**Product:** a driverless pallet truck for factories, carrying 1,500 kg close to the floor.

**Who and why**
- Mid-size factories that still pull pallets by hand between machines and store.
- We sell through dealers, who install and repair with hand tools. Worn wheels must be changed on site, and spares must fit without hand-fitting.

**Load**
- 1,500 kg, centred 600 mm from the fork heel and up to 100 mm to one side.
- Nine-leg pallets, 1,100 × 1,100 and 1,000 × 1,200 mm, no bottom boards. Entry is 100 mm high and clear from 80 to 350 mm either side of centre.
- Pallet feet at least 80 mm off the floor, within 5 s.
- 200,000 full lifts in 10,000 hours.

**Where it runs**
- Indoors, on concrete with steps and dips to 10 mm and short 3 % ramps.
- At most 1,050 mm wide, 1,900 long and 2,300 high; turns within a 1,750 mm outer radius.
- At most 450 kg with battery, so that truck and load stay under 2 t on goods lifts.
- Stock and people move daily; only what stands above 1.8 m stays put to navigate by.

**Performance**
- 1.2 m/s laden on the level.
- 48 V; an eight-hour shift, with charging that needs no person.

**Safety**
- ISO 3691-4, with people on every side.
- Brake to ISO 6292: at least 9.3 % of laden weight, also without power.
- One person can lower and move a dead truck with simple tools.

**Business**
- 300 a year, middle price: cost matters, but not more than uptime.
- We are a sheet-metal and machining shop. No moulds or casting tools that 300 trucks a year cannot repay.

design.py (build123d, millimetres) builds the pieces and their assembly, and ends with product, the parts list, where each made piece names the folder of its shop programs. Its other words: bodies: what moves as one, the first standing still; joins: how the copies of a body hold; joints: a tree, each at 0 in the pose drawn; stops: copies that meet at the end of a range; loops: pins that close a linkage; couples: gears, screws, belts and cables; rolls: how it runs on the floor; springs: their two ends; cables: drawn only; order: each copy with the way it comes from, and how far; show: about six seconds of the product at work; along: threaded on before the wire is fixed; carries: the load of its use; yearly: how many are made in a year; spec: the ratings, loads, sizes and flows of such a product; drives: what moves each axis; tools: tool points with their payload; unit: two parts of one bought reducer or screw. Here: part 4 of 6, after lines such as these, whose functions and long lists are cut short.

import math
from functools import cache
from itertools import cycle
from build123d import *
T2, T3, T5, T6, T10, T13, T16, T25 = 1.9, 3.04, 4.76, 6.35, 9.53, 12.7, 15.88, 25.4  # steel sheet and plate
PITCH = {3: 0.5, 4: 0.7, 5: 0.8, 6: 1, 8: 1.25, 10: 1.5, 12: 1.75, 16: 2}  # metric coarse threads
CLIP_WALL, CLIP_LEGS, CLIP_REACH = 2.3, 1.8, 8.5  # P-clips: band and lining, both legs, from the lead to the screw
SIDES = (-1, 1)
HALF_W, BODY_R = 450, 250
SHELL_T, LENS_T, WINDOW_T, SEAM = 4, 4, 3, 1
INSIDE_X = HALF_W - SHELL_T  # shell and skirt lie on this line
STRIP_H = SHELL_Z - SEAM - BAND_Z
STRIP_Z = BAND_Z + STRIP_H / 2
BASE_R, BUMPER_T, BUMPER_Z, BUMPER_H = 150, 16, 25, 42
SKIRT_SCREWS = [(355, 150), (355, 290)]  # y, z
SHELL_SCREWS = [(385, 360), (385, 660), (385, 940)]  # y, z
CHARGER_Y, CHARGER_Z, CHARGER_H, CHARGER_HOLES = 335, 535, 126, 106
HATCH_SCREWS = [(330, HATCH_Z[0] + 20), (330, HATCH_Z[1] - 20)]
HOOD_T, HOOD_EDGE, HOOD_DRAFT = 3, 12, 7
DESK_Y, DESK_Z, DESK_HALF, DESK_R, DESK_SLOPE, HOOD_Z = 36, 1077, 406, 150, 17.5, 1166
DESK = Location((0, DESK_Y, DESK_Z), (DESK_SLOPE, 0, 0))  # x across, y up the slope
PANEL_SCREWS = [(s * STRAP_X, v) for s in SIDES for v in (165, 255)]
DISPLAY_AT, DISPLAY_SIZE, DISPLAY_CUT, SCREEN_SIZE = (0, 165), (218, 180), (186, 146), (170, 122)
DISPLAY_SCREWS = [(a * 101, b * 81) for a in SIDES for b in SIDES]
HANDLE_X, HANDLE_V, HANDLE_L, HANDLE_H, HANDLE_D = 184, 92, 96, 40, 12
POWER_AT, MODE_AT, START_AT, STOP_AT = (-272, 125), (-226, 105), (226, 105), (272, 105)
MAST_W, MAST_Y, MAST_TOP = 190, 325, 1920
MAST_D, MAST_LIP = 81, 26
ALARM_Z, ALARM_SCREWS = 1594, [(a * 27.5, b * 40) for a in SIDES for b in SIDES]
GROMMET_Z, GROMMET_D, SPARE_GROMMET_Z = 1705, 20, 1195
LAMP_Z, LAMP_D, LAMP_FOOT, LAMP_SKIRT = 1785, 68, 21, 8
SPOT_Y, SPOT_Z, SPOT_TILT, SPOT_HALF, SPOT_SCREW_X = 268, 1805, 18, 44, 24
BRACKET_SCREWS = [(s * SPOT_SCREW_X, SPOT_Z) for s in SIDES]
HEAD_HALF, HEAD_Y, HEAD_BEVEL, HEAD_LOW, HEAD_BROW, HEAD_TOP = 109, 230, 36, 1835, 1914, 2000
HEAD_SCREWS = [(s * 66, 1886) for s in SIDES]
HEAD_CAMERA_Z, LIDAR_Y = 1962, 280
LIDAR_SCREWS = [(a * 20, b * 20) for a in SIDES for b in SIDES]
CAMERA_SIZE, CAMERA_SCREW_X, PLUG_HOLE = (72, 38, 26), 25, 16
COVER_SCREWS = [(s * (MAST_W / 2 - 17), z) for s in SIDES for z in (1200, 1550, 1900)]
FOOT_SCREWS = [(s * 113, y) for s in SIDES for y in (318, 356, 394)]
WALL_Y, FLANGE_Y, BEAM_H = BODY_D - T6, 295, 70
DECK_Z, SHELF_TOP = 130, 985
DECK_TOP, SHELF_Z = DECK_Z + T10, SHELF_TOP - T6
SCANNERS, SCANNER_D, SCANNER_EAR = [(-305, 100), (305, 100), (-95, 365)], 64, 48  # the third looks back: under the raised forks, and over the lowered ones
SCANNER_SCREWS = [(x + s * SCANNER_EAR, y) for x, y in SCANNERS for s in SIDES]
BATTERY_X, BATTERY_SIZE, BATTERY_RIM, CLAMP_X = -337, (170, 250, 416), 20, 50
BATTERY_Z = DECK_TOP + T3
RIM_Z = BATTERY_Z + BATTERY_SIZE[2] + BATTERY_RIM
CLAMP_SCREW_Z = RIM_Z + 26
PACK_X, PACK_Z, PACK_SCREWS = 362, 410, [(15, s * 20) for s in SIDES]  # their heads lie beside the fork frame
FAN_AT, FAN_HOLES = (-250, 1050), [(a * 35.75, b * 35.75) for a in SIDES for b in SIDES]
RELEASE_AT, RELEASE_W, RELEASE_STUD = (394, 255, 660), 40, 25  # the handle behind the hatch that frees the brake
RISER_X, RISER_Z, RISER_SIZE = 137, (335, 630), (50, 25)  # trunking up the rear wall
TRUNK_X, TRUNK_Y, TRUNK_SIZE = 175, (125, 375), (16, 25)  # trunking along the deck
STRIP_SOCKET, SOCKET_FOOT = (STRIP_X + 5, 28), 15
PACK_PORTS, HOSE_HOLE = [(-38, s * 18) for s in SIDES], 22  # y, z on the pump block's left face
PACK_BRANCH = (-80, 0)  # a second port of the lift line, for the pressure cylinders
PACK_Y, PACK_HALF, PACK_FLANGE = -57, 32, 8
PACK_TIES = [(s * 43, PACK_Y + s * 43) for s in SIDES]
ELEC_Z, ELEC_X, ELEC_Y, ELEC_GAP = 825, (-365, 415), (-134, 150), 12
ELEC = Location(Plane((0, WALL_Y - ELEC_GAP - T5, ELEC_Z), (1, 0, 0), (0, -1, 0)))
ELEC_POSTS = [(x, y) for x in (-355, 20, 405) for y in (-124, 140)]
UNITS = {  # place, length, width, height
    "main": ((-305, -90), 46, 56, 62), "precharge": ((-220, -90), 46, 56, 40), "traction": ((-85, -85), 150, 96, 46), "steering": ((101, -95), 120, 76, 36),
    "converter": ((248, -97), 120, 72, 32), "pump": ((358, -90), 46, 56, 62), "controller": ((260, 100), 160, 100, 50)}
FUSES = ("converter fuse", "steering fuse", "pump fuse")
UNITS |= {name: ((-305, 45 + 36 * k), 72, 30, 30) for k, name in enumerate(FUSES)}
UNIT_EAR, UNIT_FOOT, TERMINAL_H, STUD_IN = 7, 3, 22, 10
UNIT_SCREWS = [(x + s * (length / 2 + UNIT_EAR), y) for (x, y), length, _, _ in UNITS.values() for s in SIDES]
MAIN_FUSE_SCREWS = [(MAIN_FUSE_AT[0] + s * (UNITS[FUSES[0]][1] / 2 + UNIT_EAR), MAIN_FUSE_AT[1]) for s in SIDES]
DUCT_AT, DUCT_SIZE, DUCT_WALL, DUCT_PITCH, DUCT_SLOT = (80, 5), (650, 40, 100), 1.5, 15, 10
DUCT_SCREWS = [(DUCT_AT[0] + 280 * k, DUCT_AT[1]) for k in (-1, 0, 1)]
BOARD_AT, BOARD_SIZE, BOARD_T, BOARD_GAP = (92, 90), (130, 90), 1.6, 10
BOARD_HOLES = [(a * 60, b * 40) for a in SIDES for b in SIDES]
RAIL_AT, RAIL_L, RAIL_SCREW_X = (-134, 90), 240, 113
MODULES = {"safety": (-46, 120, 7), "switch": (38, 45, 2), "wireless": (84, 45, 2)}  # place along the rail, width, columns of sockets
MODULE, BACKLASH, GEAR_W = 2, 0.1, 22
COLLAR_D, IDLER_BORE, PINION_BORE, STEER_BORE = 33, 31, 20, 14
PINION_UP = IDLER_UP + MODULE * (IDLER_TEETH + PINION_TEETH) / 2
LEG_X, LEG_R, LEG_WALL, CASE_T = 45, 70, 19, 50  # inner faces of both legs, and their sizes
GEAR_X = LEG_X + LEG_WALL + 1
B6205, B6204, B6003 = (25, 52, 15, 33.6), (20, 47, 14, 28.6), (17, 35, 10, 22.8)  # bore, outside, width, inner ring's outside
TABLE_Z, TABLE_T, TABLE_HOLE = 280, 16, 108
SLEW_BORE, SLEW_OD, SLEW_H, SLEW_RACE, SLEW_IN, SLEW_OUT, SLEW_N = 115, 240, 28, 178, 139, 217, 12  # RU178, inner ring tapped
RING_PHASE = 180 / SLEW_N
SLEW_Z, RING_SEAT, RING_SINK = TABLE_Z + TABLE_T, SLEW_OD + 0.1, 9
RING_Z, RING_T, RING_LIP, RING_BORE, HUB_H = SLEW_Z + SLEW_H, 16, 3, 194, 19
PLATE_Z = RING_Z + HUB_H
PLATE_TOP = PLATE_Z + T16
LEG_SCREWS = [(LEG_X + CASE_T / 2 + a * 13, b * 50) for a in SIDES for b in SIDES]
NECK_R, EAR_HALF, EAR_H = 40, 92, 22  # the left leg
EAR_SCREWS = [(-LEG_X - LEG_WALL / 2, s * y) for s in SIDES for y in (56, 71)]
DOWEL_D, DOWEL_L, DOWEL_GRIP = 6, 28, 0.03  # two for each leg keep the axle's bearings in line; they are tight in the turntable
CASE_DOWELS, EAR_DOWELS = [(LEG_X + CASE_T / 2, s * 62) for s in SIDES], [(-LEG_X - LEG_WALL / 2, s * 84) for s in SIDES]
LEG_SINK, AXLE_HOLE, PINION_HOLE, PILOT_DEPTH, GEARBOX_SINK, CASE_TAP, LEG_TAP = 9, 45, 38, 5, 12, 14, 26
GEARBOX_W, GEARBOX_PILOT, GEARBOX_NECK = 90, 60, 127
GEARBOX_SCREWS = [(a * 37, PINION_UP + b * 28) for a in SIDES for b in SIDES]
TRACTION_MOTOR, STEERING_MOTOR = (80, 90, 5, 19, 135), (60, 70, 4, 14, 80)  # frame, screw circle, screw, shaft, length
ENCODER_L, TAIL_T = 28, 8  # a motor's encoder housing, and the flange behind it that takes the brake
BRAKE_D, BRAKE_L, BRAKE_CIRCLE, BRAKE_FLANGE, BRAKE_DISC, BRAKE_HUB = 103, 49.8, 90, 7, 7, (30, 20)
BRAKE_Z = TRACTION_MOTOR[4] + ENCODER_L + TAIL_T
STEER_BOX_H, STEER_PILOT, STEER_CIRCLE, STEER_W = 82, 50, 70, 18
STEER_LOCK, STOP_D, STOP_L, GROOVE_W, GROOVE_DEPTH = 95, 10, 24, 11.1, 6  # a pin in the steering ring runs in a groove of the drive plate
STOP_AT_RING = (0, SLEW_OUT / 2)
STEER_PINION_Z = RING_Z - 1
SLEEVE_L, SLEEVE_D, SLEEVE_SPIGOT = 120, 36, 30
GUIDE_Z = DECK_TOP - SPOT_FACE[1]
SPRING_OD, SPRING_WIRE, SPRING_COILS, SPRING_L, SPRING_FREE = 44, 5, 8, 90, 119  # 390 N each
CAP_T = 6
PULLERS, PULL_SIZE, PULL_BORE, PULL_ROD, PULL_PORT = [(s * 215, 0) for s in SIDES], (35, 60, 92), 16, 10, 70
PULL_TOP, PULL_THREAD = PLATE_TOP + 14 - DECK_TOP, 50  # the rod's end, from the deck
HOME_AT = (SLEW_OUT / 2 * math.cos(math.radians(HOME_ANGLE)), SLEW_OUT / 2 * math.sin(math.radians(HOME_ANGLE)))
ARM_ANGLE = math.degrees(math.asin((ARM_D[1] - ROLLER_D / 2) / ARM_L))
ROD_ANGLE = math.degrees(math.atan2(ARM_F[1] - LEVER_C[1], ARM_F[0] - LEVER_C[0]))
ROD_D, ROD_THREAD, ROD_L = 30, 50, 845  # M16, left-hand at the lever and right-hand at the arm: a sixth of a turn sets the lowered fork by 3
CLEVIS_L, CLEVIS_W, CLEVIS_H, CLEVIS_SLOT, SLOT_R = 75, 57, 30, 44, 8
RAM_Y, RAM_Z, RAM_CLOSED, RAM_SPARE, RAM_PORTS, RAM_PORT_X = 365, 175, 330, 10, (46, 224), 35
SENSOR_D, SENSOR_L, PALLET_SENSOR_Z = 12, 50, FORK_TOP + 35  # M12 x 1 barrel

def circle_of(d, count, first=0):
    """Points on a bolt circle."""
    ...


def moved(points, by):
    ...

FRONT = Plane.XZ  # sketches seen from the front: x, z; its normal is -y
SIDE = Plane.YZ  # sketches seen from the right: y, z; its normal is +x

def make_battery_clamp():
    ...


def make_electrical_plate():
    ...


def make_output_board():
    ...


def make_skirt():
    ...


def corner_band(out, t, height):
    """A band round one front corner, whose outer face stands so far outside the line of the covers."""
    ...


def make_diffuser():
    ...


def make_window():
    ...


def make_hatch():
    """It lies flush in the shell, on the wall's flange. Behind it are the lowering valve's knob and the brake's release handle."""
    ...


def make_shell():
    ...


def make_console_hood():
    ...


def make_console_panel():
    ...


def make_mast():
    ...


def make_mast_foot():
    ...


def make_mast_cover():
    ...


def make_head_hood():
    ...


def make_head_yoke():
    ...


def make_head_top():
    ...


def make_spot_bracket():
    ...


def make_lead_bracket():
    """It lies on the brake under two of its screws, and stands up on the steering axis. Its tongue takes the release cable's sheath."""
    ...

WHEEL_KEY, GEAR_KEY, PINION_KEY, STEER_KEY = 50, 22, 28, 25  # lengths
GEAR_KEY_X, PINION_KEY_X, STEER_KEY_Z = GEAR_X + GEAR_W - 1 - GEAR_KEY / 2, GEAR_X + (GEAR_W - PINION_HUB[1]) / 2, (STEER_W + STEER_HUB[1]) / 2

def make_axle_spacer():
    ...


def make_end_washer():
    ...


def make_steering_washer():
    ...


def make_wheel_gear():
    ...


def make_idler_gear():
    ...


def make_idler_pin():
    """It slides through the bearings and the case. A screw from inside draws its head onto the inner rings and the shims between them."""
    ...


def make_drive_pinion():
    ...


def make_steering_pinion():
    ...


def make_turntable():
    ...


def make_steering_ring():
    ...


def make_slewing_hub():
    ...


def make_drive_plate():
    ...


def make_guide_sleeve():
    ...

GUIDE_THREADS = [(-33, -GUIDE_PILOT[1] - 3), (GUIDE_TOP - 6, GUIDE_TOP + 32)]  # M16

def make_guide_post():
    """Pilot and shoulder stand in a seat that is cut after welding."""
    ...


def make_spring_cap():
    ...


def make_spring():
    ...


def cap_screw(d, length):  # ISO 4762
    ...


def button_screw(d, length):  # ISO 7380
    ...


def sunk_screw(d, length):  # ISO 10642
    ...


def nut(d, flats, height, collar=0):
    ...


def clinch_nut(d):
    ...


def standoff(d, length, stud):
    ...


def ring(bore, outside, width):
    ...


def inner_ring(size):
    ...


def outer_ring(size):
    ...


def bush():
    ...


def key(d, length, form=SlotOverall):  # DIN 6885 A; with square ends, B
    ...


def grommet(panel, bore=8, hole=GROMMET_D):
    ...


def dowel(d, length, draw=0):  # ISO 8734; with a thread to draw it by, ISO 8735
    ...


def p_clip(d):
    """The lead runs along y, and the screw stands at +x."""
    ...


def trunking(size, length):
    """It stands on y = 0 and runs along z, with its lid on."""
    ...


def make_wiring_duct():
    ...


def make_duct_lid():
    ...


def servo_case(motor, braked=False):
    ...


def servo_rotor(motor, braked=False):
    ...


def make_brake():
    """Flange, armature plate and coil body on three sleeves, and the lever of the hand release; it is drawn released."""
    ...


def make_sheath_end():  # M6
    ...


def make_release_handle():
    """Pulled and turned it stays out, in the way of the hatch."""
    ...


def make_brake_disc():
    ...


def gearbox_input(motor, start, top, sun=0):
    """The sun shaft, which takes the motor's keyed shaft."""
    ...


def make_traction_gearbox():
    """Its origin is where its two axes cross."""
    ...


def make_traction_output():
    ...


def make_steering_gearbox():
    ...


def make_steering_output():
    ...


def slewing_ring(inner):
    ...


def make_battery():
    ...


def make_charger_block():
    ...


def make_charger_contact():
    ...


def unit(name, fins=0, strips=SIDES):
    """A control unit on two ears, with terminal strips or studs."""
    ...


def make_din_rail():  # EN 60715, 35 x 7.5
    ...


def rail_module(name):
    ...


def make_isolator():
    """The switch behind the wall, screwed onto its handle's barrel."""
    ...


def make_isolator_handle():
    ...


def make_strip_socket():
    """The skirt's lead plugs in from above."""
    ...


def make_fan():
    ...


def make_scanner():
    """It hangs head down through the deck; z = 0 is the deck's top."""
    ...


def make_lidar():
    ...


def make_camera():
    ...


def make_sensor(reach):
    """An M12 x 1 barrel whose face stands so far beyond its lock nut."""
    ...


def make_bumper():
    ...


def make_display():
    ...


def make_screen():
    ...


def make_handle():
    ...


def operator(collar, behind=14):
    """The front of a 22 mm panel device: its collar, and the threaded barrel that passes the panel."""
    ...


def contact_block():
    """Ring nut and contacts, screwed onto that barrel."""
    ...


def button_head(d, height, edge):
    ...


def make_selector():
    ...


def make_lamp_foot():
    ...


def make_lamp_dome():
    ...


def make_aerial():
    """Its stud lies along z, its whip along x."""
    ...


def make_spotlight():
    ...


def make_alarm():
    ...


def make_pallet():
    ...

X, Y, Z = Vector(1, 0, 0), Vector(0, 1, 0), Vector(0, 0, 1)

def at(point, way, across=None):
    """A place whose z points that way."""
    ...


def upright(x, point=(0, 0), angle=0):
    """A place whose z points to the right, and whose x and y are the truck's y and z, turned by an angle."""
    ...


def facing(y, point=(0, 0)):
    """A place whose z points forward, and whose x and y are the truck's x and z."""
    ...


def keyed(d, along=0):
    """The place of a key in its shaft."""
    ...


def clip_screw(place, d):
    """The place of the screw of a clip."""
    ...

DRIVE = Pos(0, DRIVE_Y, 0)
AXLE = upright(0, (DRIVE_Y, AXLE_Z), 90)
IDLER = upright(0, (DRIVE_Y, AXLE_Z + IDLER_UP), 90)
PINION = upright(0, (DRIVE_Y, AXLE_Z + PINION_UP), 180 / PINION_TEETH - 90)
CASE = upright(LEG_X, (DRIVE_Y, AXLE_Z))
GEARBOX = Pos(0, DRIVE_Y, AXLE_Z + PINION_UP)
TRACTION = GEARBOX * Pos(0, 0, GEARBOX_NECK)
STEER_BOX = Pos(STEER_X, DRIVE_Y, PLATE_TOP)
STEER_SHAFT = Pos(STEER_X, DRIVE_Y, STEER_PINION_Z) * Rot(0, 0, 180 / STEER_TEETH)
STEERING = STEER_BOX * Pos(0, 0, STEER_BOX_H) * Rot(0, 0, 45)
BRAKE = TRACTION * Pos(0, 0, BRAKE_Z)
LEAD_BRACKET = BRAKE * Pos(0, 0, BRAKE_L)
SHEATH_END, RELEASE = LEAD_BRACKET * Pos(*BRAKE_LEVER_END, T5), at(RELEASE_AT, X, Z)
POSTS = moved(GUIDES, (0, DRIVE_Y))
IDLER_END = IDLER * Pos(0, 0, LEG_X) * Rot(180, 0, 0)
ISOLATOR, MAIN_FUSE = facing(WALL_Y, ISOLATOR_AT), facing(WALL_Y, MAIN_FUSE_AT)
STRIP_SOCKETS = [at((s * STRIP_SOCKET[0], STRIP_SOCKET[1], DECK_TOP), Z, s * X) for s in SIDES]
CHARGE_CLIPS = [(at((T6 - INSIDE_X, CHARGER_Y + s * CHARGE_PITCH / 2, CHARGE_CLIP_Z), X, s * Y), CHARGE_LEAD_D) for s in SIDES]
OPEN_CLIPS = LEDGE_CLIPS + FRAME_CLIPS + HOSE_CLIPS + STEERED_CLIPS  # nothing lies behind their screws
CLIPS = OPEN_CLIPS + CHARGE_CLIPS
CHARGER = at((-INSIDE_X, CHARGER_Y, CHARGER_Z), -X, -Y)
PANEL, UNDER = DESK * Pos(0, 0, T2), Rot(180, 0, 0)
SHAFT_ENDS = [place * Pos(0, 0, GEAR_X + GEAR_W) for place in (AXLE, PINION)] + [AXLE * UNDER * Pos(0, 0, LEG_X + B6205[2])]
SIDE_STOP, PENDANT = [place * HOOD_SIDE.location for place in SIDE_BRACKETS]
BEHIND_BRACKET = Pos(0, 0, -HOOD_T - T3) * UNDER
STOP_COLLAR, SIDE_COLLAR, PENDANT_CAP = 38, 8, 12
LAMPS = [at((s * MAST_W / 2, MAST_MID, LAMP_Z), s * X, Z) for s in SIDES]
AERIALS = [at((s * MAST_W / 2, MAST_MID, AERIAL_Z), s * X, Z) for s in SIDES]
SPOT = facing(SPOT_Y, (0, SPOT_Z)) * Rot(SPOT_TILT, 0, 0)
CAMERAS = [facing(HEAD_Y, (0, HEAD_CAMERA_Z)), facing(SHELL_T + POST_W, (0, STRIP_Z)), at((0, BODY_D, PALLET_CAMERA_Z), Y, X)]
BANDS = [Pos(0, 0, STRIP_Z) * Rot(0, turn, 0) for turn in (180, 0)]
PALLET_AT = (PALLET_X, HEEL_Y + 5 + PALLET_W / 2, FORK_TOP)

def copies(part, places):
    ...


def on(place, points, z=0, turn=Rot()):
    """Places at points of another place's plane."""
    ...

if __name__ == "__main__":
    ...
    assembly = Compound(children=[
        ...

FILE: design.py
        AXLE * Pos(0, 0, -LEG_X) * make_axle_spacer(),  # Axle spacer-1
        AXLE * Pos(0, 0, GEAR_X) * make_wheel_gear(),  # Wheel gear-1
        *copies(make_end_washer(), SHAFT_ENDS),  # End washer
        *copies(sunk_screw(8, 20), [place * Pos(0, 0, 6) for place in SHAFT_ENDS]),  # End screw
        IDLER * Pos(0, 0, GEAR_X) * make_idler_gear(),  # Idler gear-1

        IDLER * Pos(0, 0, LEG_X) * make_idler_pin(),  # Idler pin-1
        *copies(ring(17.1, 22, 1), [IDLER * Pos(0, 0, GEAR_X + z) for z in (-1, B6003[2], B6003[2] + 1)]),  # Idler shim
        IDLER_END * make_steering_washer(),  # Idler washer-1
        IDLER_END * Pos(0, 0, 4) * sunk_screw(5, 16),  # Idler screw-1
        *copies(inner_ring(B6003), [IDLER * Pos(0, 0, GEAR_X + z) for z in (0, GEAR_W - B6003[2])]),  # Idler bearing inner
        *copies(outer_ring(B6003), [IDLER * Pos(0, 0, GEAR_X + z) for z in (0, GEAR_W - B6003[2])]),  # Idler bearing outer
        PINION * Pos(0, 0, GEAR_X) * make_drive_pinion(),  # Drive pinion-1
        PINION * keyed(PINION_BORE, PINION_KEY_X) * key(PINION_BORE, PINION_KEY),  # Pinion key-1
        GEARBOX * make_traction_gearbox(),  # Traction gearbox-1
        PINION * make_traction_output(),  # Traction gearbox output-1
        GEARBOX * gearbox_input(TRACTION_MOTOR, 13.5, GEARBOX_NECK),  # Traction gearbox input-1
        *copies(cap_screw(6, 50), on(CASE, GEARBOX_SCREWS, CASE_T - GEARBOX_SINK)),  # Gearbox screw
        TRACTION * servo_case(TRACTION_MOTOR, braked=True),  # Traction motor-1
        TRACTION * servo_rotor(TRACTION_MOTOR, braked=True),  # Traction rotor-1
        *copies(cap_screw(5, 20), on(TRACTION, circle_of(TRACTION_MOTOR[1], 4, 45), 8)),  # Traction motor screw
        BRAKE * make_brake(),  # Brake-1
        BRAKE * make_brake_disc(),  # Brake disc-1
        *copies(cap_screw(5, 65), [LEAD_BRACKET * Pos(*point, z) for point, z in zip(circle_of(BRAKE_CIRCLE, 3, 90), (0, T5, T5))]),  # Brake screw
        LEAD_BRACKET * make_lead_bracket(),  # Lead bracket-1
        SHEATH_END * make_sheath_end(),  # Sheath end-1
        RELEASE * make_release_handle(),  # Release handle-1
        RELEASE * Pos(0, 0, -T3) * UNDER * nut(10, 14, 4),  # Release nut-1
        DRIVE * Pos(0, 0, TABLE_Z) * make_turntable(),  # Turntable-1
        *copies(cap_screw(8, 25), on(DRIVE, LEG_SCREWS, SLEW_Z - 1 - LEG_SINK)),  # Leg screw
        *copies(cap_screw(8, 35), on(DRIVE, EAR_SCREWS, TABLE_Z - EAR_H, UNDER)),  # Ear screw
        *copies(dowel(DOWEL_D, DOWEL_L, 4), on(DRIVE, CASE_DOWELS, TABLE_Z - DOWEL_L / 2) + on(DRIVE, EAR_DOWELS, TABLE_Z + DOWEL_L / 2, UNDER)),  # Leg dowel
        DRIVE * Pos(0, 0, SLEW_Z) * slewing_ring(False),  # Slewing ring outer-1
        DRIVE * Pos(0, 0, SLEW_Z) * slewing_ring(True),  # Slewing ring inner-1
        DRIVE * Pos(0, 0, RING_Z) * make_steering_ring(),  # Steering ring-1
        DRIVE * Pos(*STOP_AT_RING, RING_Z) * dowel(STOP_D, STOP_L),  # Steering stop-1
        DRIVE * Pos(0, 0, RING_Z) * make_slewing_hub(),  # Slewing hub-1
        *copies(cap_screw(8, 50), on(DRIVE, circle_of(SLEW_OUT, SLEW_N, RING_PHASE), RING_Z + RING_T - RING_SINK)),  # Ring screw
        *copies(cap_screw(8, 50), on(DRIVE, circle_of(SLEW_IN, SLEW_N), PLATE_TOP)),  # Hub screw
        DRIVE * Pos(0, 0, PLATE_Z) * make_drive_plate(),  # Drive plate-1
        DRIVE * Pos(*HOME_AT, PLATE_TOP) * make_sensor(T16 + 1),  # Steering switch-1
        STEER_BOX * make_steering_gearbox(),  # Steering gearbox-1
        STEER_SHAFT * Pos(0, 0, PLATE_TOP - STEER_PINION_Z) * make_steering_output(),  # Steering gearbox output-1
        STEERING * Pos(0, 0, -STEER_BOX_H) * gearbox_input(STEERING_MOTOR, 25, STEER_BOX_H, 8),  # Steering gearbox input-1
        *copies(cap_screw(5, 20), on(STEER_BOX, circle_of(STEER_CIRCLE, 4, 45), 8)),  # Steering gearbox screw
        STEERING * servo_case(STEERING_MOTOR),  # Steering motor-1
        STEERING * servo_rotor(STEERING_MOTOR),  # Steering rotor-1
        *copies(cap_screw(4, 16), on(STEERING, circle_of(STEERING_MOTOR[1], 4, 45), 8)),  # Steering motor screw
        STEER_SHAFT * Pos(0, 0, STEER_W) * UNDER * make_steering_pinion(),  # Steering pinion-1
        STEER_SHAFT * keyed(STEER_BORE, STEER_KEY_Z) * key(STEER_BORE, STEER_KEY),  # Steering key-1
        STEER_SHAFT * UNDER * make_steering_washer(),  # Steering washer-1
        STEER_SHAFT * UNDER * Pos(0, 0, 4) * sunk_screw(5, 16),  # Steering washer screw-1
        *copies(make_guide_sleeve(), on(Pos(), POSTS, PLATE_TOP)),  # Guide sleeve
        *copies(bush(), on(Pos(), POSTS, PLATE_TOP) + on(Pos(), POSTS, PLATE_TOP - SLEEVE_L, UNDER)),  # Guide bush
        *copies(make_guide_post(), on(Pos(), POSTS, GUIDE_Z)),  # Guide post
        *copies(make_spring(), on(Pos(), POSTS, PLATE_TOP)),  # Spring
        *copies(make_spring_cap(), on(Pos(), POSTS, PLATE_TOP + SPRING_L)),  # Spring cap
        *copies(nut(16, 24, 14.8, 4.8), on(Pos(), POSTS, DECK_Z, UNDER) + on(Pos(), POSTS, PLATE_TOP + SPRING_L + CAP_T)),  # Post nut

        Pos(BATTERY_X, WALL_Y, BATTERY_Z) * make_battery(),  # Battery-1
        *copies(make_battery_clamp(), [Pos(BATTERY_X + s * CLAMP_X, WALL_Y, RIM_Z) for s in SIDES]),  # Battery clamp
        *copies(cap_screw(5, 8), [facing(WALL_Y - T3, (BATTERY_X + s * CLAMP_X, CLAMP_SCREW_Z)) for s in SIDES]),  # Clamp screw
        CHARGER * make_charger_block(),  # Charging block-1
        *copies(make_charger_contact(), on(CHARGER, [(0, s * 25) for s in SIDES], 16)),  # Charging contact
        *copies(cap_screw(5, 16), on(CHARGER, [(0, s * CHARGER_HOLES / 2) for s in SIDES], 11)),  # Charging screw
        *copies(standoff(6, ELEC_GAP, 6), on(ELEC, ELEC_POSTS, -T5 - ELEC_GAP)),  # Plate standoff
        ELEC * make_electrical_plate(),  # Electrical plate-1
        *copies(cap_screw(6, 12), on(ELEC, ELEC_POSTS)),  # Plate screw
        ELEC * Pos(*UNITS["controller"][0]) * unit("controller", fins=11, strips=[-1]),  # Navigation controller-1
        ELEC * Pos(*UNITS["converter"][0]) * unit("converter", fins=9),  # Converter-1
        ELEC * Pos(*UNITS["steering"][0]) * unit("steering", fins=7),  # Steering drive-1
        ELEC * Pos(*UNITS["traction"][0]) * unit("traction", fins=10),  # Traction drive-1
        *copies(unit("main"), on(ELEC, [UNITS["main"][0], UNITS["pump"][0]])),  # Contactor
        ELEC * Pos(*UNITS["precharge"][0]) * unit("precharge"),  # Precharge unit-1
        MAIN_FUSE * unit(FUSES[0]),  # Fuse holder-1
        *copies(unit(FUSES[0]), on(ELEC, [UNITS[name][0] for name in FUSES[:2]])),  # Branch fuse
        ELEC * Pos(*UNITS["pump fuse"][0]) * unit("pump fuse"),  # Pump fuse-1
        *copies(cap_screw(4, 8), on(ELEC, UNIT_SCREWS, UNIT_FOOT) + on(facing(WALL_Y), MAIN_FUSE_SCREWS, UNIT_FOOT)),  # Unit screw
        ISOLATOR * make_isolator(),  # Isolator-1
        ISOLATOR * Pos(0, 0, -T6) * UNDER * make_isolator_handle(),  # Isolator handle-1
        PENDANT * operator(PENDANT_CAP),  # Pendant socket-1
        PENDANT * BEHIND_BRACKET * nut(22, 28, 6),  # Socket nut-1
        ELEC * Pos(*DUCT_AT) * make_wiring_duct(),  # Wiring duct-1
        ELEC * Pos(*DUCT_AT) * make_duct_lid(),  # Duct lid-1
        *copies(button_screw(4, 6), on(ELEC, DUCT_SCREWS, DUCT_WALL)),  # Duct screw
        *copies(trunking(RISER_SIZE, RISER_Z[1] - RISER_Z[0]), [at((s * RISER_X, WALL_Y, RISER_Z[0]), Z, -X) for s in SIDES]),  # Wall trunking
        *copies(trunking(TRUNK_SIZE, TRUNK_Y[1] - TRUNK_Y[0]), [facing(TRUNK_Y[1], (s * TRUNK_X, DECK_TOP)) for s in SIDES]),  # Deck trunking
        *[place * p_clip(d) for place, d in CLIPS if d == 4],  # Clip 4
        *[place * p_clip(d) for place, d in CLIPS if d == 6],  # Clip 6
        *[place * p_clip(d) for place, d in CLIPS if d == 7],  # Clip 7
        *[place * p_clip(d) for place, d in CLIPS if d == 8],  # Clip 8
        *[place * p_clip(d) for place, d in CLIPS if d == 9],  # Clip 9
        *copies(make_strip_socket(), STRIP_SOCKETS),  # Strip socket
        *copies(cap_screw(5, 8), [clip_screw(*clip) for clip in OPEN_CLIPS] + [place * Pos(SOCKET_FOOT, 0, CLIP_LEGS) for place in STRIP_SOCKETS]),  # Clip screw
        *copies(cap_screw(5, 6), [clip_screw(*clip) for clip in CHARGE_CLIPS]),  # Short clip screw
        ELEC * Pos(*RAIL_AT) * make_din_rail(),  # Mounting rail-1
        *copies(button_screw(4, 6), on(ELEC, moved([(s * RAIL_SCREW_X, 0) for s in SIDES], RAIL_AT), 1)),  # Rail screw
        ELEC * Pos(*RAIL_AT) * Pos(MODULES["safety"][0], 0) * rail_module("safety"),  # Safety controller-1
        ELEC * Pos(*RAIL_AT) * Pos(MODULES["switch"][0], 0) * rail_module("switch"),  # Ethernet switch-1
        ELEC * Pos(*RAIL_AT) * Pos(MODULES["wireless"][0], 0) * rail_module("wireless"),  # Wireless client-1
        *copies(standoff(3, BOARD_GAP, 6), on(ELEC, moved(BOARD_HOLES, BOARD_AT))),  # Board standoff
        ELEC * Pos(*BOARD_AT, BOARD_GAP) * make_output_board(),  # Output board-1
        *copies(cap_screw(3, 6), on(ELEC, moved(BOARD_HOLES, BOARD_AT), BOARD_GAP + BOARD_T)),  # Board screw
        facing(WALL_Y, FAN_AT) * make_fan(),  # Fan-1
        *copies(cap_screw(4, 30), on(facing(WALL_Y, FAN_AT), FAN_HOLES, 25)),  # Fan screw
        *copies(make_scanner(), on(Pos(), SCANNERS, DECK_TOP)),  # Safety scanner
        *copies(cap_screw(5, 12), on(Pos(), SCANNER_SCREWS, DECK_TOP + 5)),  # Scanner screw
        *copies(make_camera(), CAMERAS),  # Depth camera
        *copies(cap_screw(4, 12), [screw for place, t in zip(CAMERAS, (T3, T3, T6)) for screw in on(place, [(s * CAMERA_SCREW_X, 0) for s in SIDES], -t, UNDER)]),  # Camera screw

        Pos(0, 0, BUMPER_Z) * make_bumper(),  # Bumper edge-1
        Pos() * make_skirt(),  # Skirt-1
        *copies(button_screw(5, 8), [at((s * (INSIDE_X + T2), *p), s * X) for s in SIDES for p in SKIRT_SCREWS]),  # Skirt screw
        *copies(make_diffuser(), BANDS),  # Diffuser
        *copies(corner_band(0, 2, STRIP_H - 6), BANDS),  # Light strip
        facing(SHELL_T - T2, (0, STRIP_Z)) * make_window(),  # Window-1
        Pos() * make_shell(),  # Shell-1
        *copies(button_screw(5, 10), [at((s * HALF_W, *p), s * X) for s in SIDES for p in SHELL_SCREWS]),  # Shell screw
        Pos() * make_hatch(),  # Hatch-1
        *copies(button_screw(5, 10), on(upright(HALF_W), HATCH_SCREWS)),  # Hatch screw
        Pos() * make_console_hood(),  # Console hood-1
        DESK * make_console_panel(),  # Console panel-1
        *copies(button_screw(5, 10), on(PANEL, PANEL_SCREWS)),  # Panel screw
        *copies(clinch_nut(5), on(DESK, PANEL_SCREWS, -HOOD_T - T3, UNDER)),  # Panel nut
        PANEL * Pos(*DISPLAY_AT) * make_display(),  # Display-1
        PANEL * Pos(*DISPLAY_AT) * make_screen(),  # Display screen-1
        *copies(cap_screw(4, 8), on(DESK, moved(DISPLAY_SCREWS, DISPLAY_AT), 0, UNDER)),  # Display screw
        *copies(make_handle(), on(PANEL, [(s * HANDLE_X, HANDLE_V) for s in SIDES])),  # Handle
        *copies(cap_screw(5, 10), on(DESK, [(a * HANDLE_X, HANDLE_V + b * HANDLE_L / 2) for a in SIDES for b in SIDES], 0, UNDER)),  # Handle screw
        *copies(make_selector(), on(PANEL, [POWER_AT, MODE_AT])),  # Selector switch
        PANEL * Pos(*START_AT) * operator(9),  # Start button-1
        PANEL * Pos(*START_AT, 9) * button_head(24, 8, 4),  # Start lens-1
        PANEL * Pos(*STOP_AT) * operator(STOP_COLLAR),  # Stop button-1
        SIDE_STOP * operator(SIDE_COLLAR),  # Side stop button-1
        *copies(button_head(32, 17, 6), [PANEL * Pos(*STOP_AT, STOP_COLLAR), SIDE_STOP * Pos(0, 0, SIDE_COLLAR)]),  # Stop mushroom
        *copies(contact_block(), on(DESK, [POWER_AT, MODE_AT, START_AT, STOP_AT], 0, UNDER) + [SIDE_STOP * BEHIND_BRACKET]),  # Contact block

        Pos() * make_mast(),  # Mast-1
        Pos(0, 0, SHELF_TOP) * make_mast_foot(),  # Mast foot-1
        *copies(cap_screw(6, 16), on(Pos(), FOOT_SCREWS, SHELF_TOP + T10)),  # Foot screw
        facing(MAST_Y + MAST_D + T2) * make_mast_cover(),  # Mast cover-1
        *copies(button_screw(4, 8), [at((x, MAST_Y + MAST_D + T2, z), Y) for x, z in COVER_SCREWS]),  # Mast cover screw
        *copies(clinch_nut(4), on(facing(MAST_Y + MAST_D - T3), COVER_SCREWS)),  # Cover nut
        *copies(clinch_nut(5), on(facing(MAST_Y + T3), HEAD_SCREWS + BRACKET_SCREWS, 0, UNDER)),  # Mast nut
        at((0, MAST_Y + T3, ALARM_Z), Y, X) * make_alarm(),  # Voice alarm-1
        *copies(cap_screw(5, 14), on(facing(MAST_Y, (0, ALARM_Z)), ALARM_SCREWS)),  # Alarm screw
        facing(MAST_Y, (0, GROMMET_Z)) * grommet(T3),  # Grommet-1
        facing(MAST_Y, (0, SPARE_GROMMET_Z)) * grommet(T3, 0),  # Blind grommet-1
        *copies(make_lamp_foot(), LAMPS),  # Lamp foot
        *copies(make_lamp_dome(), [place * Pos(0, 0, LAMP_FOOT) for place in LAMPS]),  # Lamp dome
        *copies(nut(22, 28, 6), [place * Pos(0, 0, -T3) * UNDER for place in LAMPS]),  # Lamp nut
        *copies(make_aerial(), AERIALS),  # Aerial
        *copies(nut(10, 14, 4), [place * Pos(0, 0, -T3) * UNDER for place in AERIALS]),  # Aerial nut
        Pos(0, MAST_Y, SPOT_Z) * make_spot_bracket(),  # Spot bracket-1
        *copies(button_screw(5, 10), on(facing(MAST_Y - T3), BRACKET_SCREWS)),  # Bracket screw
        SPOT * make_spotlight(),  # Spotlight-1
        SPOT * Pos(0, 0, 20) * button_head(58, 9, 7),  # Spot lens-1
        *copies(cap_screw(5, 12), [at((s * (SPOT_HALF + T3), SPOT_Y, SPOT_Z), s * X) for s in SIDES]),  # Spot screw
        Pos() * make_head_hood(),  # Head hood-1
        facing(MAST_Y) * make_head_yoke(),  # Head yoke-1
        Pos(0, 0, HEAD_TOP) * make_head_top(),  # Head top-1
        *copies(cap_screw(5, 10), on(facing(MAST_Y - T3), HEAD_SCREWS)),  # Head screw
        Pos(0, LIDAR_Y, HEAD_TOP + T3) * make_lidar(),  # Navigation scanner-1
        *copies(cap_screw(4, 10), on(Pos(0, LIDAR_Y, HEAD_TOP), LIDAR_SCREWS, 0, UNDER)),  # Lidar screw

        Pos(*PALLET_AT) * make_pallet(),  # Pallet-1
    ])


# ---- The product

def n(piece, *numbers):
    """Names of copies; the first, if no number is given."""
    return [f"{piece}-{k}" for k in numbers or (1,)]


def upto(piece, count):
    return n(piece, *range(1, count + 1))


def share(piece, k, each):
    """The copies that belong to the k-th of several like groups."""
    return n(piece, *range((k - 1) * each + 1, k * each + 1))


def one(*pieces):
    return [f"{piece}-1" for piece in pieces]


def joined(how, first, others):
    return [[other, first, how] for other in others]


def made(name, material, finish, **more):
    return {name: {"folder": name.lower().replace(" ", "_").replace("-", "_"), "material": material, "finish": finish, **more}}


def bought(sold_as, material, finish, grams, threads=None, **more):
    return {"bought": sold_as, "material": material, "finish": finish, "grams": grams, **({"threads": threads} if threads else {}), **more}


def thread(d, start, end, points=((0, 0),), plane=Plane.XY, male=False, pitch=None):
    return [{"male": male, "d": d, "pitch": pitch or PITCH[d], "from": list(plane.from_local_coords((u, v, start))), "to": list(plane.from_local_coords((u, v, end)))} for u, v in points]


def left_hand(threads):
    return [t | {"left": True} for t in threads]


def put(names, way=None, travel=0, *then):
    """A step of assembly: where the copies come from, and further straight moves."""
    names = [names] if isinstance(names, str) else names
    if way is None:
        return {"put": names}
    if then:
        return {"put": names, "path": [list(move) for move in (way * travel, *then)]}
    return {"put": names, "from": list(way), "travel": travel}


def hinge(name, parent, child, point, axis, **more):
    return {"name": name, "type": "hinge", "on": parent, "moves": child, "at": list(point), "axis": list(axis), **more}


S235, S355, DC01, C45, CRMO, ALU = "mild steel S235", "structural steel S355", "steel DC01", "steel C45", "alloy steel 42CrMo4", "aluminium 6061-T6"
BLACK, GREY, ZINC, OILED = "#1d1f24 paint", "#17191f paint", "zinc steel", "blackened steel"
TRACTION_SERVO = "servo motor 48 V 1000 W, 3000 rpm, 3.18 N m, with safety encoder, second shaft end and rear flange"
SPRING_BRAKE = "spring-applied brake 10 N m, at least 8.2 and at most 12 N m, 24 V 25 W, bore 19, 103 x 49.8, flange, with hand release"
STEERING_SERVO = "servo motor 48 V 200 W, 3000 rpm, 0.64 N m, with absolute safety encoder and second shaft end with 10 mm hexagon"
TRACTION_BOX = "right-angle planetary gearbox 8:1, frame 90, 75 N m, 100 N m in an emergency stop"
STEERING_BOX = "planetary gearbox 40:1, frame 60, 40 N m"
SLEWING = "sealed crossed roller bearing RU178, 115 x 240 x 28, 12 bolts a ring, static 135 kN"
CYLINDER = "hydraulic lift cylinder, bore 40, rod 25, stroke 130, with end-of-stroke bypass valve in the piston, 25 mm eyes for 20 mm pins, side ports G1/4, 180 bar"
PULLER = "hydraulic block cylinder, bore 16, rod 10, stroke 45, long rod M10, port G1/4, 250 bar"
DUCT = "slotted wiring duct 40 x 100 x 650, with snap-on lid"
POWER_PACK = "hydraulic power pack: pump motor 48 V 800 W with thermal switch, gear pump 2.3 l/min, 1.5 l tank, check valve, relief valve 170 bar, strainer, flow regulator, 24 V lowering valve with hand knob"
CASTOR = "swivel castor, top plate 140 x 110, 100 x 55 polyurethane, 500 kg"
WHEEL = "drive wheel 180 x 65, polyurethane on cast iron, bore 25 with keyway, 800 kg"
ROLLER = "load roller 80 x 70, hard polyurethane on steel, seats for 6204, 600 kg"
CHARGING = "charging connector with two contact plates and moulded-in leads, 60 A"
DISPLAY = "touch display module 8 inch, 24 V 6 W"
START = "industrial push button 22 mm, momentary, lit 24 V, green"
STOP = "emergency stop button 22 mm, 32 mm head, twist release"
LAMP = "dome signal lamp 68 mm, LED, 24 V 3 W, green"
SPOTLIGHT = "blue spot warning lamp, LED, 24 V 6 W"
BUSH = bought("flanged composite bush 20 x 23 x 11.5, flange 30", "mild steel strip with sintered bronze and PTFE lining", "tin-plated steel", 12)
OIL_STUD = thread(13.2, -10, 0, male=True, pitch=1.337)  # G1/4
BARREL = thread(22, -14, 0, male=True, pitch=1.5)
DESK_UP = Vector(0, 0, 1).rotate(Axis.X, DESK_SLOPE)
ROD_WAY = Y.rotate(Axis.X, ROD_ANGLE)
ROD_UP = Z.rotate(Axis.X, ROD_ANGLE)
ARM_WAY = Y.rotate(Axis.X, -ARM_ANGLE)
BOTH = ((1, "left", -1), (2, "right", 1))


def barrel_sensor(sold_as, reach):
    return bought(sold_as, "brass", "nickel", 35, thread(SENSOR_D, -reach, 0, male=True, pitch=1))


PIECES = {}
for names, material, finish in (
        (("Deck", "Deck rib", "Rear wall", "Base plate", "Bumper rail", "Front post", "Camera bar", "Shelf", "Mast beam", "Finger guard", "Console strap", "Side bracket", "Release bracket", "Battery tray", "Back plate", "Frame bar", "Frame cover", "Cable tube", "Fork tip", "Fork nose"), S235, GREY),
        (("Cheek", "Stop block", "Ram foot", "Fork", "Pivot pad", "Heel gusset", "Frame cap", "Frame rib", "Ram head", "Lever", "Upper link", "Torsion tube", "Arm plate", "Arm bridge", "Arm crank", "Drive plate"), S355, GREY),
        (("Mast", "Mast foot", "Head hood", "Head yoke", "Head top", "Spot bracket"), S235, BLACK),
        (("Skirt", "Mast cover", "Console panel"), DC01, GREY),
        (("Battery clamp", "Case cover", "Bearing retainer", "Lead bracket", "Roller spacer"), S235, ZINC),
        (("Clevis", "Left-hand clevis", "Bogie plate"), S355, ZINC),
        (("Guide sleeve", "Spring cap", "End washer", "Steering washer", "Axle spacer"), C45, ZINC),
        (("Push rod", "Pivot pin", "Arm pin", "Trunnion", "Roller axle", "Guide post", "Drive axle", "Idler pin", "Wheel gear", "Idler gear", "Drive pinion", "Steering pinion", "Steering ring"), CRMO, OILED),
        (("Gear case", "Bearing leg", "Turntable", "Slewing hub"), ALU, "anodised aluminium"),
        (("Electrical plate",), "galvanised steel DX51D", ZINC),
        (("Spring",), "spring steel", OILED),
        (("Shell", "Hatch"), "ABS", "#0a74f0 paint"),
        (("Console hood",), "ABS", "#0e0f12 plastic"),
        (("Diffuser",), "acrylic", "#c8f6ff plastic"),
        (("Window",), "acrylic", "#161c2e plastic"),
        (("Output board",), "FR4", "green")):
    for name in names:
        PIECES |= made(name, material, finish)
ROD_ENDS = [thread(16, s * ROD_L / 2, s * (ROD_L / 2 - ROD_THREAD + 6), male=True) for s in SIDES]
PIECES["Push rod"]["threads"] = left_hand(ROD_ENDS[0]) + ROD_ENDS[1]
PIECES["Guide post"]["threads"] = [t for low, high in GUIDE_THREADS for t in thread(16, low, high, male=True)]
PIECES["Clevis"]["threads"] = thread(16, CLEVIS_SLOT, CLEVIS_L, plane=SIDE)
PIECES["Left-hand clevis"]["threads"] = left_hand(PIECES["Clevis"]["threads"])
PIECES["Idler washer"] = PIECES["Steering washer"]
for size, names in {
        "ISO4762 M3x6": ["Board screw"], "ISO4762 M4x8": ["Unit screw", "Display screw"], "ISO4762 M4x10": ["Lidar screw"], "ISO4762 M4x12": ["Camera screw"], "ISO4762 M4x16": ["Steering motor screw"],
        "ISO4762 M4x30": ["Fan screw"], "ISO4762 M5x6": ["Short clip screw"], "ISO4762 M5x8": ["Clamp screw", "Clip screw"], "ISO4762 M5x10": ["Handle screw", "Head screw"], "ISO4762 M5x12": ["Scanner screw", "Spot screw"], "ISO4762 M5x14": ["Alarm screw", "Retainer screw"],
        "ISO4762 M5x16": ["Charging screw"], "ISO4762 M5x20": ["Traction motor screw", "Steering gearbox screw"], "ISO4762 M5x25": ["Keeper screw", "Rear keeper screw"], "ISO4762 M5x65": ["Brake screw"], "ISO4762 M6x12": ["Plate screw"],
        "ISO4762 M6x16": ["Foot screw", "Flange screw"], "ISO4762 M6x50": ["Gearbox screw"], "ISO4762 M6x100": ["Cylinder screw"], "ISO4762 M10x16": ["Castor screw"], "ISO4762 M8x20": ["Pump screw"], "ISO4762 M8x25": ["Leg screw"],
        "ISO4762 M8x35": ["Ear screw"], "ISO4762 M8x50": ["Ring screw", "Hub screw"], "ISO7380 M4x6": ["Rail screw", "Duct screw"], "ISO7380 M4x8": ["Mast cover screw"], "ISO7380 M4x10": ["Case screw"], "ISO7380 M5x8": ["Skirt screw"],
        "ISO7380 M5x10": ["Shell screw", "Hatch screw", "Panel screw", "Bracket screw"], "ISO10642 M5x16": ["Steering washer screw", "Idler screw"], "ISO10642 M8x20": ["End screw"],
        "CLINCH M4": ["Cover nut"], "CLINCH M5": ["Mast nut", "Panel nut"], "ISO4032 M10": ["Rod nut"], "ISO4035 M16": ["Jam nut"], "ISO7040 M16": ["Post nut"], "BEARING 6204": ["Roller bearing inner", "Roller bearing outer"],
        "BEARING 6205": ["Axle bearing inner", "Axle bearing outer"], "BEARING 6003": ["Idler bearing inner", "Idler bearing outer"]}.items():
    PIECES |= {name: {"bought": size} for name in names}
for name in ("Panel screw", "Skirt screw", "Mast cover screw", "Bracket screw"):
    PIECES[name]["finish"] = OILED
PIECES["Alarm screw"]["finish"] = "stainless steel"
PIECES |= {name: BUSH for name in ("Lever bush", "Link bush", "Arm bush", "Crank bush", "Guide bush")}
PIECES |= {
    "Cross pin": bought("slotted spring pin ISO 8752 6 x 30, heavy duty, 26.04 kN", "spring steel", OILED, 4),
    "Roller pin": bought("slotted spring pin ISO 8752 4 x 40, heavy duty, 11.24 kN", "spring steel", OILED, 2),
    "Wheel key": bought("parallel key DIN6885 A 8 x 7 x 50, steel C45", C45, "steel", 21),
    "Gear key": bought("square-ended parallel key DIN6885 B 8 x 7 x 22, steel C45", C45, "steel", 10),
    "Pinion key": bought("parallel key DIN6885 A 6 x 6 x 28, steel C45", C45, "steel", 8),
    "Steering key": bought("parallel key DIN6885 A 5 x 5 x 25, steel C45", C45, "steel", 5),
    "Idler shim": bought("precision shim washer 17 x 22 x 1", "steel", "steel", 1),
    "Pivot shim": bought("shim ring 20 x 28 x 1.5, DIN 988", "steel", "steel", 4),
    **{name: bought("support ring 20 x 28 x 2, DIN 988, hardened", "spring steel", "steel", 5) for name in ("Arm shim", "Roller shim")},
    "Left-hand jam nut": bought("thin hexagon nut M16 left-hand, DIN 439", "steel", ZINC, 18, left_hand(thread(16, 0, 8))),
    "Leg dowel": bought("hardened dowel pin 6 m6 x 28 with M4 draw thread, steel, ISO 8735", "steel", "ground steel", 5),
    "Steering stop": bought("hardened dowel pin 10 m6 x 24, steel, ISO 8734", "steel", "ground steel", 15),

    "Cover lip": bought("self-adhesive rubber sealing lip 2 x 55 x 690", "rubber EPDM", "black rubber", 90),
    **{f"Clip {d}": bought(f"cushioned cable clamp {d} mm, DIN 3016, for M5", "steel", ZINC, 5) for d in sorted({d for _, d in CLIPS})},
    "Wiring duct": bought(DUCT, "PVC", "grey plastic", 150),
    "Duct lid": bought(DUCT, "PVC", "grey plastic", 60),
    "Wall trunking": bought("self-adhesive trunking 50 x 25 x 295, with lid", "PVC", "grey plastic", 90),
    "Deck trunking": bought("self-adhesive trunking 16 x 25 x 250, with lid", "PVC", "grey plastic", 40),
    "Plate standoff": bought("male-female hexagon standoff M6 x 12", "steel", ZINC, 7, thread(6, -6, 0, male=True) + thread(6, ELEC_GAP, 2)),
    "Board standoff": bought("male-female hexagon standoff M3 x 10", "brass", "brass", 2, thread(3, -6, 0, male=True) + thread(3, BOARD_GAP, 2)),
    **{name: bought(f"rubber grommet for a 20 mm hole, 20 x {bore}, {panel:g} mm panel", "rubber", "black rubber", grams)
       for name, bore, panel, grams in (("Grommet", 8, 3, 3), ("Plate grommet", 8, 5, 3), ("Wall grommet", 4, 6.5, 4), ("Deck grommet", 8, 10, 5))},
    "Blind grommet": bought("closed rubber grommet for a 20 mm hole, 3 mm panel", "rubber", "black rubber", 3),
    "Guard plug": bought("closed rubber grommet for a 25 mm hole, 3 mm panel", "rubber", "black rubber", 5),
    "Tube plug": bought("ribbed plug for square tube 30 x 30 x 2", "LDPE", "black plastic", 5),
    "Tube bush": bought("ribbed plug for square tube 12 x 12 x 1.5, slit, with a 5 mm cable hole", "LDPE", "black plastic", 1),
    "Hose fitting": bought("hydraulic hose fitting G1/4, straight, 250 bar", "steel", ZINC, 40, OIL_STUD),
    "Hose tee": bought("hydraulic hose fitting G1/4, run tee, 250 bar", "steel", ZINC, 65, OIL_STUD),
    "Burst valve": bought("hydraulic hose fitting G1/4 with hose-burst insert, 6 l/min, 250 bar", "steel", ZINC, 45, OIL_STUD),
    "Roller core": bought(ROLLER, "steel", "steel", 820),
    "Roller tread": bought(ROLLER, "polyurethane", "#8c1c1c rubber", 170),
    "Wheel centre": bought(WHEEL, "cast iron", "dark grey paint", 4000),
    "Wheel tread": bought(WHEEL, "polyurethane", "#c2552b rubber", 720),
    "Castor plate": bought(CASTOR, "steel", ZINC, 1200),
    "Castor fork": bought(CASTOR, "steel", ZINC, 950),
    "Castor wheel": bought(CASTOR, "polyurethane", "#c2552b rubber", 1500),
    "Traction motor": bought(TRACTION_SERVO, "aluminium", "black paint", 2700, thread(5, BRAKE_Z, BRAKE_Z - TAIL_T, circle_of(BRAKE_CIRCLE, 3, 90))),
    "Traction rotor": bought(TRACTION_SERVO, "steel", "steel", 1200),
    "Brake": bought(SPRING_BRAKE, S235, ZINC, 1900),
    "Brake disc": bought(SPRING_BRAKE, "steel hub, aluminium disc with linings", "black plastic", 144),
    "Sheath end": bought("screw-in end for a 6 mm Bowden sheath, M6", "brass", "nickel", 6, thread(6, -7, 0, male=True)),
    "Release handle": bought("turn-to-lock T-handle with Bowden cable, panel stud M10", "steel", "#d83a22 plastic", 55, thread(10, -RELEASE_STUD, 0, male=True, pitch=0.75)),
    "Release nut": bought("panel nut M10 x 0.75", "brass", "nickel", 3, thread(10, 0, 4, pitch=0.75)),
    "Steering motor": bought(STEERING_SERVO, "aluminium", "black paint", 850),
    "Steering rotor": bought(STEERING_SERVO, "steel", "steel", 375),
    "Traction gearbox": bought(TRACTION_BOX, "steel", "aluminium", 4600, thread(6, LEG_X, LEG_X - 18, moved(GEARBOX_SCREWS, (0, -PINION_UP)), SIDE) + thread(5, GEARBOX_NECK, GEARBOX_NECK - 14, circle_of(TRACTION_MOTOR[1], 4, 45))),
    "Traction gearbox input": bought(TRACTION_BOX, "steel", "steel", 500),
    "Traction gearbox output": bought(TRACTION_BOX, "steel", "steel", 550, thread(8, GEAR_X + GEAR_W - 0.5, GEAR_X + GEAR_W - 20.5)),
    "Steering gearbox": bought(STEERING_BOX, "steel", "aluminium", 950, thread(4, STEER_BOX_H, STEER_BOX_H - 12, circle_of(STEERING_MOTOR[1], 4))),
    "Steering gearbox input": bought(STEERING_BOX, "steel", "steel", 150),
    "Steering gearbox output": bought(STEERING_BOX, "steel", "steel", 200, thread(5, STEER_PINION_Z - PLATE_TOP + 0.5, STEER_PINION_Z - PLATE_TOP + 15)),
    "Slewing ring outer": bought(SLEWING, "bearing steel", "ground steel", 3971),
    "Slewing ring inner": bought(SLEWING, "bearing steel", "ground steel", 2829, thread(8, SLEW_H, 0, circle_of(SLEW_IN, SLEW_N))),
    "Cylinder barrel": bought(CYLINDER, "steel", "black paint", 2309, thread(13.2, RAM_PORT_X, RAM_PORT_X - 12, [(0, z) for z in RAM_PORTS], SIDE, pitch=1.337)),
    "Cylinder rod": bought(CYLINDER, "steel, hard chromed", "chrome", 1469),
    "Pressure cylinder": bought(PULLER, "steel", OILED, 1250, thread(13.2, PULL_SIZE[1] / 2, PULL_SIZE[1] / 2 - 12, [(0, PULL_PORT)], FRONT, pitch=1.337)),
    "Pressure rod": bought(PULLER, "steel, hard chromed", "chrome", 140, thread(PULL_ROD, PULL_TOP, PULL_TOP - PULL_THREAD, male=True)),
    "Pump block": bought(POWER_PACK, "aluminium", "aluminium", 2400, thread(8, 0, 18, PACK_SCREWS, FRONT) + thread(13.2, -52, -40, PACK_PORTS + [PACK_BRANCH], SIDE, pitch=1.337)
                         + thread(20, 110, 90, [(22, 0)], FRONT, pitch=1.5) + [t for s in SIDES for t in thread(6, s * PACK_HALF, s * (PACK_HALF - 13), PACK_TIES)]),
    "Pump motor": bought(POWER_PACK, "steel", "black paint", 4800),
    "Oil tank": bought(POWER_PACK, "HDPE", "white plastic", 1700),
    "Lowering valve": bought(POWER_PACK, "steel", "black plastic", 350, thread(20, 110, 92, [(22, 0)], FRONT, True, 1.5)),
    "Battery": bought("lithium iron phosphate battery pack 48 V 46 Ah, with protection board, thermistors, switched charge port and CAN", "steel", "dark grey paint", 25000),
    "Charging block": bought(CHARGING, "PA6-GF30", "black plastic", 200),
    "Charging contact": bought(CHARGING, "copper", "copper", 44),
    "Navigation controller": bought("vehicle navigation controller 24 V 20 W, CAN and Ethernet", "aluminium", "black paint", 1100),
    "Converter": bought("DC converter 48 V to 24 V, 240 W, current limited, with on/off input", "aluminium", "aluminium", 500),
    "Steering drive": bought("servo drive 48 V, 10 A, 20 A peak, 24 V logic supply, CAN, safe torque off", "aluminium", "dark grey paint", 400),
    "Traction drive": bought("servo drive 48 V, 30 A, 80 A peak, 24 V logic supply, CAN, safe brake output, safe torque off", "aluminium", "dark grey paint", 900),
    "Contactor": bought("DC contactor 48 V 100 A, coil 24 V, with mirror contact", "PBT-GF30 V0", "black plastic", 380),
    "Precharge unit": bought("precharge relay 48 V with resistor 22 ohm 50 W, coil 24 V", "PBT-GF30 V0", "black plastic", 150),
    "Isolator": bought("battery isolator 80 V DC 100 A, with ring nut for a 22 mm handle", "PBT-GF30 V0", "black plastic", 260, thread(22, 0, 14, pitch=1.5)),
    "Isolator handle": bought("padlockable handle 22 mm for a battery isolator", "PA6", "#d83a22 plastic", 30, BARREL),
    "Pendant socket": bought("panel socket M22, 12 pins, 24 V, with screw cap", "brass", "nickel", 45, BARREL),
    "Socket nut": bought("panel nut M22 x 1.5", "PA6", "black plastic", 3, thread(22, 0, 6, pitch=1.5)),
    "Strip socket": bought("keyed socket M8, 3 pins, 24 V, on a screw foot", "PA6", "black plastic", 10),
    "Fuse holder": bought("fuse holder with 63 A fuse, 80 V", "PBT-GF30 V0", "black plastic", 110),
    "Branch fuse": bought("fuse holder with 20 A fuse, 80 V", "PBT-GF30 V0", "black plastic", 100),
    "Pump fuse": bought("fuse holder with 30 A fuse, 80 V", "PBT-GF30 V0", "black plastic", 100),
    "Mounting rail": bought("mounting rail EN 60715, 35 x 7.5 x 240", "steel", ZINC, 80),
    "Safety controller": bought("programmable safety controller 24 V 10 W, PL d, with speed and angle monitor, field switching, edge input, relay outputs, Ethernet and rail clip", "PA6", "yellow plastic", 650),
    "Ethernet switch": bought("Ethernet switch 24 V 3 W, with rail clip", "aluminium", "grey paint", 250),
    "Wireless client": bought("wireless client 24 V 5 W, with rail clip", "aluminium", "grey paint", 320),
    "Fan": bought("axial fan 80 x 80 x 25, 24 V 2 W, 64 m3/h", "PBT-GF30", "black plastic", 85),
    "Safety scanner": bought("safety laser scanner 270 degrees, switched protective and warning fields, 24 V 4 W", "aluminium", "black plastic", 450),
    "Navigation scanner": bought("navigation laser scanner 360 degrees, 40 m, 24 V 4 W", "aluminium", "#6a6a6e paint", 180, thread(4, 0, 8, LIDAR_SCREWS)),
    "Depth camera": bought("depth camera 24 V 4 W, Ethernet", "aluminium", "#d4d4d8 paint", 110, thread(4, 0, 10, [(s * CAMERA_SCREW_X, 0) for s in SIDES])),
    "Photo sensor": barrel_sensor("photoelectric sensor M12, diffuse, 24 V", T5),
    "Lift switch": barrel_sensor("inductive safety sensor M12, 4 mm, 24 V, two channels, PL d", T13),
    "Steering switch": barrel_sensor("inductive sensor M12, 4 mm, 24 V", T16 + 1),
    "Bumper edge": bought("self-adhesive safety edge 42 x 16, two-channel", "rubber EPDM", "black rubber", 850),
    "Light strip": bought("flexible self-adhesive LED strip 24 V 5 W, blue", "silicone", "#c8f6ff plastic", 45),
    "Display": bought(DISPLAY, "aluminium", "#8b9099 paint", 900, thread(4, 0, 9, DISPLAY_SCREWS)),
    "Display screen": bought(DISPLAY, "glass", "#c4d8ff plastic", 100),
    "Handle": bought("bow handle 12 x 96, M5", "steel", "chrome", 110, thread(5, 0, 12, [(0, s * HANDLE_L / 2) for s in SIDES])),
    "Selector switch": bought("selector switch 22 mm, 2 positions, maintained", "PA6", "black plastic", 22, BARREL),
    "Start button": bought(START, "PA6", "black plastic", 16, BARREL),
    "Start lens": bought(START, "PC", "#6dffa8 plastic", 3),
    "Stop button": bought(STOP, "PA6", "black plastic", 30, BARREL),
    "Side stop button": bought(STOP, "PA6", "yellow plastic", 16, BARREL),
    "Stop mushroom": bought(STOP, "PA6", "#d83a22 plastic", 12),
    "Contact block": bought("ring nut with two contact blocks for a 22 mm device", "PA6", "grey plastic", 32, thread(22, 0, 14, pitch=1.5)),
    "Voice alarm": bought("voice alarm 24 V 10 W", "ABS", "black plastic", 320, thread(5, 0, 12, ALARM_SCREWS)),
    "Lamp foot": bought(LAMP, "PC", "#0d6a2c plastic", 60, BARREL),
    "Lamp dome": bought(LAMP, "PC", "#b8ffcf plastic", 30),
    "Lamp nut": bought("panel nut M22 x 1.5", "PA6", "black plastic", 3, thread(22, 0, 6, pitch=1.5)),
    "Aerial": bought("elbow whip aerial 2.4 and 5 GHz, panel stud M10", "TPE", "black plastic", 35, thread(10, -12, 0, male=True, pitch=0.75)),
    "Aerial nut": bought("panel nut M10 x 0.75", "brass", "nickel", 3, thread(10, 0, 4, pitch=0.75)),
    "Spotlight": bought(SPOTLIGHT, "aluminium", "#15183a paint", 330, [t for s in SIDES for t in thread(5, s * SPOT_HALF, s * (SPOT_HALF - 12), plane=SIDE)]),
    "Spot lens": bought(SPOTLIGHT, "PC", "#4f86ff plastic", 25),
    "Pallet": bought("nine-leg plastic pallet 1067 x 1067 x 142", "HDPE", "#1c4fa8 plastic", 9000, prop=True),
}

BRACKET_CLIPS, BRACKET_CLIP_SCREWS = ["Clip 9-2", "Clip 6-3", "Clip 4-6", "Clip 6-4"], n("Clip screw", 12, 13, 14, 15)
